Our customers run vacuum chambers with water-cooled hearths and need to bring cooling water in and out through standard ports. We need a liquid feedthrough that carries one straight line through a KF40 port; each cooling loop takes two.

1. **Volume:** about 500 a year.
2. **Port:** ISO 2861 KF40, closed with the customer's own centring ring and clamp. The mating sizes are 55 mm outside, a 41.2 mm recess at least 2.5 mm deep, a 3.0 mm rim and a 15 degree taper on the back. The port's bore is 40 mm.
3. **Lines:** a plain-cut 6.35 mm (1/4 inch) metal tube at each end. Fitters connect it on site with hand tools. Each connection must stand 10 remakes without replacing the feedthrough.
4. **Access:** the chamber's inside wall is 60 mm from the feedthrough's sealing face. The inner line is connected from inside the chamber.
5. **Length:** no more than 120 mm on either side of the sealing face.
6. **Flow:** water at 2 l/min with no more than 0.1 bar lost. A 4 mm cleaning rod must pass from end to end.
7. **Pressure:** 10 bar in use, with a margin of at least 4.
8. **Side load:** the lines are supported, but up to 15 N sideways can reach either outer end.
9. **Vacuum:** down to 1e-8 mbar. Helium leak no more than 1e-8 mbar l/s.
10. **Cleanliness:** no grease, zinc, paint or plastic on the vacuum side, and no pockets that trap gas.
11. **Bake-out:** 150 °C, drained.

**Design reasoning**

**What the brief comes down to**

- The liquid must cross the vacuum wall without a joint that could leak water into the chamber at that point.
- The inner connection has to lie beyond a neck 60 mm deep and 40 mm wide, where two spanners can reach it.
- Length works against strength. The worst static load is 15 N at an outer end, bending the line where it meets the flange.
- Tightening a connection adds a twist, which must not reach the welds.

**Getting the line through the wall**

1. **One unbroken tube passes through the flange.** The alternative is a stub on each side of a drilled flange. That puts two wetted joints in the vacuum wall. With a through tube, the flange joint only parts air from vacuum and never sees water.

2. **The flange is welded to the tube on the vacuum side only.** A second weld on the air side would close off the thin gap in the hole. Gas would seep out of it and hide a leak from the test. With one weld the gap stays open to the air.

3. **The connections stand off on the tube.** Threaded ports in the flange itself would be shorter, but the inner one would sit at the bottom of the neck, where a spanner cannot swing.
   - Each fitting body starts 68.5 mm from the sealing face. Its spanner hexagon starts at 76.5 mm, which is 16.5 mm past the chamber wall.
   - Using the full 120 mm would give more hand room. It would also lengthen the lever from 104.5 to 122.5 mm and raise the bending stress by 17%.
   - The air side uses the same reach, so one setting serves both bodies. It leaves 63.4 mm between the flange's back and the fitting for the clamp.

**Connecting a plain-cut line**

4. **Each end has a twin-ferrule compression fitting.**
   - A metal-gasket face seal would need a gland welded to every customer line, and the lines arrive plain-cut.
   - An elastomer compression seal would put a polymer on the vacuum side.
   - Plain tube stubs would leave the customer to add a union, which means two demountable joints at each end instead of one.

5. **The fittings are bought complete, as socket weld unions.** The ferrules, cone and nut have to work as a matched set, and the back ferrule is surface-hardened.
   - The body is 316L, a low-carbon grade suited to welding. The nut and ferrules are 316.
   - The nut's thread is silver-plated against galling, because grease is ruled out.

6. **The body keeps its own hexagon, 12.7 mm across flats.** Pull-up takes an estimated 14 N m, still to be tested. If the tube carried it, the shear would be 14,000 / 37 mm³ = 378 MPa, well past yield. A second spanner on the body keeps that twist out of the tube and welds.

7. **The nut has room to travel.** It goes 1 1/4 turns past finger tight, which is 1.25 × 1.27 = 1.59 mm. The gap from the nut's mouth to the body's hexagon is then still 3.4 mm.

**Sizing the tube**

8. **The tube is seamless 304, 6.35 mm outside with a 0.9 mm wall.** The bore is 4.55 mm. The next common wall, 1.24 mm, adds about 17% in bending but closes the bore to 3.9 mm, and the cleaning rod would not pass.

9. **Bending governs.** The lever runs from the outer face of the vacuum-side nut to the flange weld, 102 + 2.5 = 104.5 mm. The section modulus is 18.5 mm³, so 15 N gives 15 × 104.5 / 18.5 = 85 MPa. Annealed 304 yields at about 205 MPa.

10. **Pressure hardly matters.** At four times 10 bar the hoop stress is 4 × 4.55 / (2 × 0.9) = 10 MPa.

11. **Flow is easy.** 2 l/min through 4.55 mm is 2.05 m/s. Friction takes 0.032 × 150 / 4.55 × 2.1 kPa = 2.2 kPa. Doubling that for the steps in the fittings gives about 0.04 bar.

12. **Each tube end stops 1.5 mm short of its socket's floor.** The weld can then shrink without the tube bottoming and straining the bead. The tube still sits 6.4 mm deep in the socket. Its length is 2 × (68.5 + 6.4) = 149.8 mm.

**Sizing the flange**

13. **The standard fixes the outside, recess, rim and taper.** The thickness is mine. At 5.1 mm overall, the floor behind the recess is 2.6 mm thick around the tube.
    - Atmospheric pressure stresses it to about 1.24 × 0.101 × (20.6 / 2.6)² = 8 MPa.
    - The side load's moment of 1.6 N m gives roughly 6 × 1,600 / (20.6 × 2.6²) = 69 MPa.

14. **The hole is 6.4 mm, reamed 0.05 mm over the measured lot of tube.** The close fit centres the tube for welding. A 0.3 mm chamfer on the air side leads the tube in.

**Making 500 a year**

- **Flange:** turned from 304 round bar. No casting or forging die pays at this volume. The land, recess, rim and hole are cut in one grip, so they share an axis and the hole is square to the land. The clamp taper follows in soft jaws.
- **Tube:** sawn from stock, then faced square, chamfered and deburred in a collet.
- **Welds:** TIG all round with argon in the bore, as three fillets of 0.9 mm leg. The recess leaves 17 mm around the tube for the torch.
- **Surface:** the weldment is passivated after welding, so the weld zones are treated too.
- **Bought:** two complete fittings for each feedthrough.

**Order of assembly**

1. Take the nuts and ferrules off the bodies and wash every piece.
2. Push the tube through the flange from the air side. This comes before the bodies, whose 11.2 mm bosses cannot pass the hole.
3. Clamp the land in a rotating fixture, hold the tube square against an end stop and weld on the vacuum side.
4. Set each body 68.5 mm from the land, line up the hexagons and weld.
5. Remove heat tint, passivate, rinse and dry.
6. Test the flange weld and the liquid path with helium, separately.
7. Fit the front and back ferrules, noses first, and run the nuts on finger tight.

**Check against the brief**

| Need | Verdict |
|---|---|
| 500 a year | Met: stock bar, stock tube and bought fittings, with no dies |
| KF40 port | Met: 55 mm, recess 41.2 by 2.5 mm, rim 3.0 mm, 15 degrees. The recess is drawn at its least depth, so its tolerance may only run deeper. The nut is 16.5 mm across corners and passes the 40 mm bore |
| Plain 6.35 mm line | Met: enters 15.2 mm from the nut's face |
| 10 remakes | To be tested |
| Access past 60 mm | Met: the nearest hexagon starts at 76.5 mm |
| 120 mm each side | Met: 102 mm |
| Loss of 0.1 bar at most | Estimated at 0.04 bar; to be tested |
| 4 mm rod | Met: 4.55 mm at the narrowest |
| 10 bar with a margin of 4 | Met by the tube; welds and fittings to be proof tested |
| 15 N sideways | Met by calculation: tube 85 MPa, flange weld about 1,570 / (π × 3.2² × 0.64) = 76 MPa, flange floor about 69 MPa |
| 1e-8 mbar and leak rate | To be tested |
| No banned materials | Met: stainless steel and silver only |
| No trapped gas | Met at the flange. The small spaces around the ferrules vent through the nut's thread; to be tested |
| 150 °C bake-out | Met by the metal pieces: 304 still yields at about 150 MPa there, against 85 MPa from the side load. The customer's O-ring must also suit it |

**Trade-offs I accept, and one open hazard**

- I rate the slim tube at only 20 N sideways at a nut, which is 20 × 104.5 / 18.5 = 113 MPa, so the lines need supports.
- Pull-up needs a second spanner on the body. Nothing stops the nut at the right place, so the fitter counts turns.
- The wall is single. A leak at the inner fitting goes straight into the chamber, so that joint needs a leak test after each remake. That alone doesn't settle the hazard near a hot hearth, which stays open: the buyer must be asked whether the chamber shuts off the water when its pressure rises.
- Strong chlorides do not suit these steels.

design.py (build123d, millimetres) builds the pieces and their assembly, and ends with product, the parts list, where each made piece names the folder of its shop programs. Its other words: bodies: what moves as one, the first standing still; joins: how the copies of a body hold; joints: a tree, each at 0 in the pose drawn; after: joints that move first; stops: copies that meet at the end of a range; order: each copy with the way it comes from, and how far; show: about six seconds of the product at work; stands: false if it is held, hung or bolted down; mounted: what a wall, door or bench holds; comes_out: pulls right out; part_of: the larger machine; yearly: how many are made in a year; spec: the ratings, loads, sizes and flows of such a product.

FILE: design.py
"""KF40 liquid feedthrough: one 1/4 inch tube, a twin-ferrule fitting at each end."""
from math import radians, sqrt, tan

from build123d import *


# Flange, ISO 2861 KF40; z = 0 is the sealing land
FLANGE_D = 55
RIM_T = 3
RECESS_D = 41.2
RECESS_DEPTH = 2.5
FLANGE_T = 5.1
CLAMP_ANGLE = 15  # taper of the back
FLANGE_HOLE = 6.4  # weld fit, reamed 0.05 over the lot of tube in hand
LEAD_IN = 0.3  # chamfer where a tube enters
EDGE = 0.2  # break of the outer edges
ROOT_R = 0.4  # radius in turned shoulders

# Tube, 1/4 x 0.035 inch seamless. It bears about 20 N sideways at a nut:
# the lines need supports, and a second spanner holds the body during the pull-up.
TUBE_D = 6.35  # each lot is measured before its flanges are reamed
TUBE_WALL = 0.9  # as stocked
REACH = 68.5  # from the sealing land to each weld boss
WELD_GAP = 1.5  # shrinkage room at the floor of each socket

# The fittings are stock 1/4 inch twin-ferrule socket weld unions, bought with their nuts and ferrules.
# Body; z = 0 is the weld face
BODY_L = 26.2
BOSS_D = 11.2
BOSS_L = 8
BODY_AF = 12.7  # 1/2 inch
BODY_FACE_D = 12.5  # where the hexagon's chamfers begin
BODY_HEX_L = 7.8
HEX_ANGLE = 25  # chamfer of the hexagons' corners
NECK_D = 9.2
NECK_L = 3.2
THREAD_D = 11.11  # 7/16-20 UNF, class 2A in 2B
PITCH = 1.27
PULL_UP = 450  # the nut goes 1 1/4 turns past finger tight
PILOT_D = 9.4  # plain tip that starts the nut
PILOT_L = 0.6
THROUGH_D = 4.8
PORT_D = 6.5  # slip fit on 1/4 inch tube in body, ferrules and nut
SOCKET_DEPTH = 7.9
PORT_DEPTH = 7.9  # to the stop shoulder, 15.2 from the nut's face
SEAT_D = 8.6  # mouth of the sealing cone
SEAT_ANGLE = 20  # to the axis

# Ferrules; z = 0 is the nose
NOSE_D = 7.4  # leaves 1.24 of the seat and 0.78 of the mouth for a pull-up of 1.59
FRONT_D = 9.1  # its tail has room to flare in the nut
FRONT_L = 4.4
FRONT_ANGLE = 13  # the nose bears first, and the whole cone wedges after 3/4 turn
MOUTH_D = 8.2  # cone that closes the back ferrule's nose in the last half turn
MOUTH_ANGLE = 30  # to the axis
BACK_D = 9.65  # centres it in the nut
BACK_L = 2.9
SLEEVE_D = 8  # at its root; it tapers to the nose, which alone bears in the mouth
SLEEVE_L = 1.8  # leaves over 0.4 between the ferrules when pulled up
ENTRY = 0.2  # lead-in by which the line lifts a loose back ferrule
ENTRY_ANGLE = 30  # to the axis
DRIVE_ANGLE = 15  # coned thrust faces of back ferrule and nut

# Nut; z = 0 is its mouth
NUT_AF = 14.29  # 9/16 inch
NUT_L = 12.7
NUT_HEX_L = 9.6
COLLAR_D = 13.8
NUT_THREAD_L = 7.8  # full thread, a pitch past the body's when pulled up
NUT_BORE = 9.9  # core of the thread
NUT_DEPTH = 10.4  # to the drive shoulder


def slope(angle):
    return tan(radians(angle))


# Sizes that follow
FLANGE_BACK_D = FLANGE_D - 2 * (FLANGE_T - RIM_T) / slope(CLAMP_ANGLE)
TUBE_IN_SOCKET = SOCKET_DEPTH - WELD_GAP
TUBE_L = 2 * (REACH + TUBE_IN_SOCKET)
NECK_Z = BOSS_L + BODY_HEX_L
THREAD_Z = NECK_Z + NECK_L
CREST_FROM = THREAD_Z + (THREAD_D - NECK_D) / 2
CREST_TO = BODY_L - PILOT_L - (THREAD_D - PILOT_D) / 2
SEAT_L = (SEAT_D - PORT_D) / 2 / slope(SEAT_ANGLE)
FRONT_CONE_L = (FRONT_D - NOSE_D) / 2 / slope(FRONT_ANGLE)
MOUTH_L = (MOUTH_D - PORT_D) / 2 / slope(MOUTH_ANGLE)
ENTRY_Z = BACK_L - ENTRY * slope(DRIVE_ANGLE)
BACK_RIM_Z = BACK_L - (BACK_D - PORT_D) / 2 * slope(DRIVE_ANGLE)
NUT_BORE_L = NUT_DEPTH - (NUT_BORE - PORT_D) / 2 * slope(DRIVE_ANGLE)

# Places on the body, finger tight: each piece touches the one before it
FRONT_Z = BODY_L - (SEAT_D - NOSE_D) / 2 / slope(SEAT_ANGLE)
BACK_Z = FRONT_Z + FRONT_L - (MOUTH_D - NOSE_D) / 2 / slope(MOUTH_ANGLE)
NUT_Z = BACK_Z + BACK_L - NUT_DEPTH
FITTING_L = NUT_Z + NUT_L

# Travel in the pull-up: the back ferrule goes with the nut, the front one until it wedges
BACK_IN = PULL_UP / 360 * PITCH
FRONT_IN = (SEAT_D - NOSE_D) / 2 / slope(FRONT_ANGLE) - (BODY_L - FRONT_Z)

UP = (Align.CENTER, Align.CENTER, Align.MIN)


def across_corners(af):
    return 2 * af / sqrt(3)


def corner_drop(af, face_d):
    """Length that the chamfer takes from a hexagon's corners."""
    return (across_corners(af) - face_d) / 2 * slope(HEX_ANGLE)


def ring(builder, d, z):
    """The round edge of that diameter at that height."""
    return builder.edges().filter_by(GeomType.CIRCLE).sort_by_distance((d / 2, 0, z))[0]


def hexagon(af, length, face_d):
    """Spanner hexagon on z = 0, chamfered to a round face at both ends."""
    corner, drop = across_corners(af) / 2, corner_drop(af, face_d)
    with BuildPart() as prism:
        with BuildSketch():
            RegularPolygon(corner, 6)
        extrude(amount=length)
        with BuildSketch(Plane.XZ):
            Polygon((0, 0), (face_d / 2, 0), (corner, drop), (corner, length - drop),
                    (face_d / 2, length), (0, length), align=None)
        revolve(axis=Axis.Z, mode=Mode.INTERSECT)
    return prism.part


def make_flange():
    with BuildPart() as flange:
        with BuildSketch(Plane.XZ):
            Polygon((0, -FLANGE_T), (FLANGE_BACK_D / 2, -FLANGE_T), (FLANGE_D / 2, -RIM_T),
                    (FLANGE_D / 2, 0), (0, 0), align=None)
        revolve(axis=Axis.Z)
        CounterBoreHole(FLANGE_HOLE / 2, RECESS_D / 2, RECESS_DEPTH)
        chamfer([ring(flange, FLANGE_D, 0), ring(flange, RECESS_D, 0)], EDGE)
        chamfer(ring(flange, FLANGE_HOLE, -FLANGE_T), LEAD_IN)
        fillet(ring(flange, RECESS_D, -RECESS_DEPTH), ROOT_R)
    return flange.part


def make_tube():
    with BuildPart() as tube:
        with BuildSketch():
            Circle(TUBE_D / 2)
            Circle(TUBE_D / 2 - TUBE_WALL, mode=Mode.SUBTRACT)
        extrude(amount=TUBE_L)
        chamfer([ring(tube, TUBE_D, 0), ring(tube, TUBE_D, TUBE_L)], EDGE)
    return tube.part


def make_fitting_body():
    with BuildPart() as body:
        Cylinder(BOSS_D / 2, BOSS_L, align=UP)
        chamfer(ring(body, BOSS_D, 0), EDGE)
        with Locations((0, 0, BOSS_L)):
            add(hexagon(BODY_AF, BODY_HEX_L, BODY_FACE_D))
        with BuildSketch(Plane.XZ):  # neck, thread and pilot
            Polygon((0, NECK_Z), (NECK_D / 2, NECK_Z), (NECK_D / 2, THREAD_Z),
                    (THREAD_D / 2, CREST_FROM), (THREAD_D / 2, CREST_TO),
                    (PILOT_D / 2, BODY_L - PILOT_L), (PILOT_D / 2, BODY_L), (0, BODY_L), align=None)
        revolve(axis=Axis.Z)
        fillet([ring(body, BOSS_D, BOSS_L), ring(body, NECK_D, NECK_Z)], ROOT_R)
        with BuildSketch(Plane.XZ):  # weld socket, through bore, port and sealing cone
            Polygon((0, 0), (PORT_D / 2 + LEAD_IN, 0), (PORT_D / 2, LEAD_IN),
                    (PORT_D / 2, SOCKET_DEPTH), (THROUGH_D / 2, SOCKET_DEPTH),
                    (THROUGH_D / 2, BODY_L - PORT_DEPTH), (PORT_D / 2, BODY_L - PORT_DEPTH),
                    (PORT_D / 2, BODY_L - SEAT_L), (SEAT_D / 2, BODY_L), (0, BODY_L), align=None)
        revolve(axis=Axis.Z, mode=Mode.SUBTRACT)
    return body.part


def make_front_ferrule():
    with BuildPart() as ferrule:
        with BuildSketch(Plane.XZ):
            Polygon((PORT_D / 2, 0), (NOSE_D / 2, 0), (FRONT_D / 2, FRONT_CONE_L), (FRONT_D / 2, FRONT_L),
                    (MOUTH_D / 2, FRONT_L), (PORT_D / 2, FRONT_L - MOUTH_L), align=None)
        revolve(axis=Axis.Z)
    return ferrule.part


def make_back_ferrule():
    with BuildPart() as ferrule:
        with BuildSketch(Plane.XZ):
            Polygon((PORT_D / 2, 0), (NOSE_D / 2, 0), (SLEEVE_D / 2, SLEEVE_L), (BACK_D / 2, SLEEVE_L),
                    (BACK_D / 2, BACK_RIM_Z), (PORT_D / 2 + ENTRY, ENTRY_Z),
                    (PORT_D / 2, ENTRY_Z - ENTRY / slope(ENTRY_ANGLE)), align=None)
        revolve(axis=Axis.Z)
    return ferrule.part


def make_nut():
    with BuildPart() as nut:
        add(hexagon(NUT_AF, NUT_HEX_L, COLLAR_D))
        extrude(nut.faces().sort_by(Axis.Z)[-1], NUT_L - NUT_HEX_L)
        chamfer(ring(nut, COLLAR_D, NUT_L), EDGE)
        with BuildSketch(Plane.XZ):  # thread, ferrule chamber, drive shoulder and tube hole
            Polygon((0, 0), (THREAD_D / 2 + EDGE, 0), (THREAD_D / 2, EDGE), (THREAD_D / 2, NUT_THREAD_L),
                    (NUT_BORE / 2, NUT_THREAD_L), (NUT_BORE / 2, NUT_BORE_L), (PORT_D / 2, NUT_DEPTH),
                    (PORT_D / 2, NUT_L - LEAD_IN), (PORT_D / 2 + LEAD_IN, NUT_L), (0, NUT_L), align=None)
        revolve(axis=Axis.Z, mode=Mode.SUBTRACT)
    return nut.part


# The tube lies along x; the vacuum side is +x
AXIS_Z = FLANGE_D / 2
LAND = Location((0, 0, AXIS_Z), (0, 90, 0))
VACUUM_END = Location((REACH, 0, AXIS_Z), (0, 90, 0))
AIR_END = Location((-REACH, 0, AXIS_Z), (0, -90, 0))
ENDS = [VACUUM_END, AIR_END]

if __name__ == "__main__":
    assembly = Compound(children=[
        LAND * make_flange(),  # Flange-1
        LAND * Pos(Z=-REACH - TUBE_IN_SOCKET) * make_tube(),  # Tube-1
        *[end * make_fitting_body() for end in ENDS],  # Fitting body
        *[end * Pos(Z=FRONT_Z) * make_front_ferrule() for end in ENDS],  # Front ferrule
        *[end * Pos(Z=BACK_Z) * make_back_ferrule() for end in ENDS],  # Back ferrule
        *[end * Pos(Z=NUT_Z) * make_nut() for end in ENDS],  # Nut
    ])

SIDES = [(1, "vacuum", 1), (2, "air", -1)]  # copy, side, outward way along x
NUT_OFF = 14 * 360
BACK_OUT = 6  # clear of the front ferrule
FRONT_OUT = 4  # clear of the sealing cone


def both(joint, value):
    return {f"{side} {joint}": value for _, side, _ in SIDES}


product = {
    "name": "KF40 liquid feedthrough",
    "yearly": 500,
    "pieces": {
        "Flange": {"folder": "flange", "material": "stainless steel 304", "finish": "stainless steel"},
        "Tube": {"folder": "tube", "material": "stainless steel 304", "finish": "stainless steel"},
        "Fitting body": {"bought": "twin-ferrule tube fitting 1/4 inch, socket weld union body, 316L",
                         "material": "stainless steel 316L", "finish": "stainless steel", "grams": 16,
                         "threads": [{"male": True, "d": THREAD_D, "pitch": PITCH,
                                      "from": [0, 0, THREAD_Z], "to": [0, 0, BODY_L - PILOT_L]}]},
        "Front ferrule": {"bought": "twin-ferrule tube fitting 1/4 inch, front ferrule, 316",
                          "material": "stainless steel 316", "finish": "stainless steel", "grams": 0.7},
        "Back ferrule": {"bought": "twin-ferrule tube fitting 1/4 inch, back ferrule, 316, low-temperature carburised",
                         "material": "stainless steel 316", "finish": "stainless steel", "grams": 0.5},
        "Nut": {"bought": "twin-ferrule tube fitting 1/4 inch, nut 7/16-20, 316, thread silver-plated",
                "material": "stainless steel 316", "finish": "stainless steel", "grams": 9,
                "threads": [{"male": False, "d": THREAD_D, "pitch": PITCH,
                             "from": [0, 0, 0], "to": [0, 0, NUT_THREAD_L]}]},
    },
    "bodies": {"weldment": ["Flange-1", "Tube-1", "Fitting body-1", "Fitting body-2"],
               **{f"{side} {piece.lower()}": [f"{piece}-{n}"]
                  for n, side, _ in SIDES for piece in ("Nut", "Back ferrule", "Front ferrule")}},
    # TIG all round, argon in the bore; the flange on its vacuum side only, so that no gas is trapped.
    # A rotating fixture clamps the sealing land, holds the tube square in a collet against an end stop,
    # and sets each body, its nut and ferrules off, at REACH with the flats in line. Helium test follows.
    # The three fillets, of 0.9 leg, are not drawn
    "joins": [[copy, "Tube-1", "weld"] for copy in ("Flange-1", "Fitting body-1", "Fitting body-2")],
    # 0 is finger tight, as delivered. The pull-up swages both ferrules onto the user's line for good.
    # They are drawn rigid and unswaged, and only slide, though loose ones can also turn
    "joints": [{"name": f"{side} {piece}", "on": "weldment", "moves": f"{side} {piece}", "comes_out": True,
                "at": [way * (REACH + BODY_L), 0, AXIS_Z], "axis": [way, 0, 0], **motion}
               for _, side, way in SIDES for piece, motion in {
                   "nut": {"type": "screw", "pitch": PITCH, "range": [-PULL_UP, NUT_OFF]},
                   "back ferrule": {"type": "slide", "range": [-BACK_IN, BACK_OUT], "after": {f"{side} nut": NUT_OFF}},
                   "front ferrule": {"type": "slide", "range": [-FRONT_IN, FRONT_OUT],
                                     "after": {f"{side} nut": NUT_OFF, f"{side} back ferrule": BACK_OUT}}}.items()],
    # Free travel ends at 0. Below it the noses yield under the spanner, and a count of turns ends the stroke
    "stops": [{"joint": f"{side} {piece.lower()}", "at": 0, "between": [f"{piece}-{n}", f"{seat}-{n}"]}
              for n, side, _ in SIDES for piece, seat in
              (("Nut", "Back ferrule"), ("Back ferrule", "Front ferrule"), ("Front ferrule", "Fitting body"))],
    "order": [{"put": ["Flange-1"]},
              {"put": ["Tube-1"], "from": [-1, 0, 0], "travel": TUBE_L},
              *[{"put": [f"{piece}-{n}"], "from": [way, 0, 0], "travel": 20}
                for piece in ("Fitting body", "Front ferrule", "Back ferrule", "Nut") for n, _, way in SIDES]],
    "show": [{"move": both("nut", NUT_OFF), "seconds": 2},
             {"move": both("back ferrule", BACK_OUT) | both("front ferrule", FRONT_OUT), "seconds": 1},
             {"move": both("front ferrule", 0), "seconds": 0.6},
             {"move": both("back ferrule", 0), "seconds": 0.6},
             {"move": both("nut", 0), "seconds": 2}],
    "stands": False,
    "mounted": ["Flange-1"],
    "part_of": "vacuum chamber",
    "spec": {
        "mates": [["Flange-1", "KF40 flange", [0, 0, AXIS_Z], [1, 0, 0]],
                  *[[f"Fitting body-{n}", "twin-ferrule port 1/4", [way * (REACH + BODY_L), 0, AXIS_Z], [way, 0, 0]]
                    for n, _, way in SIDES]],
        "vacuum": ["Flange-1", "Tube-1", "Fitting body-1", "Front ferrule-1", "Back ferrule-1", "Nut-1"],
        "wetted": ["Tube-1", "Fitting body-1", "Fitting body-2", "Front ferrule-1", "Front ferrule-2"],
        "meets": ["water"], "mbar": 1e-8, "bake_c": 150, "range_c": [0, 100], "bar": 10,
        "size": [2 * (REACH + FITTING_L), FLANGE_D, FLANGE_D], "grams": 129,
        "loads": [{"in": copy, "bar": 10} for copy in ("Tube-1", "Fitting body-1", "Fitting body-2")],
        "flows": [{"of": "water", "bar": 10, "bore": 4.5,
                   "in": [-REACH - NUT_Z, 0, AXIS_Z], "out": [REACH + NUT_Z, 0, AXIS_Z]}],
    },
}
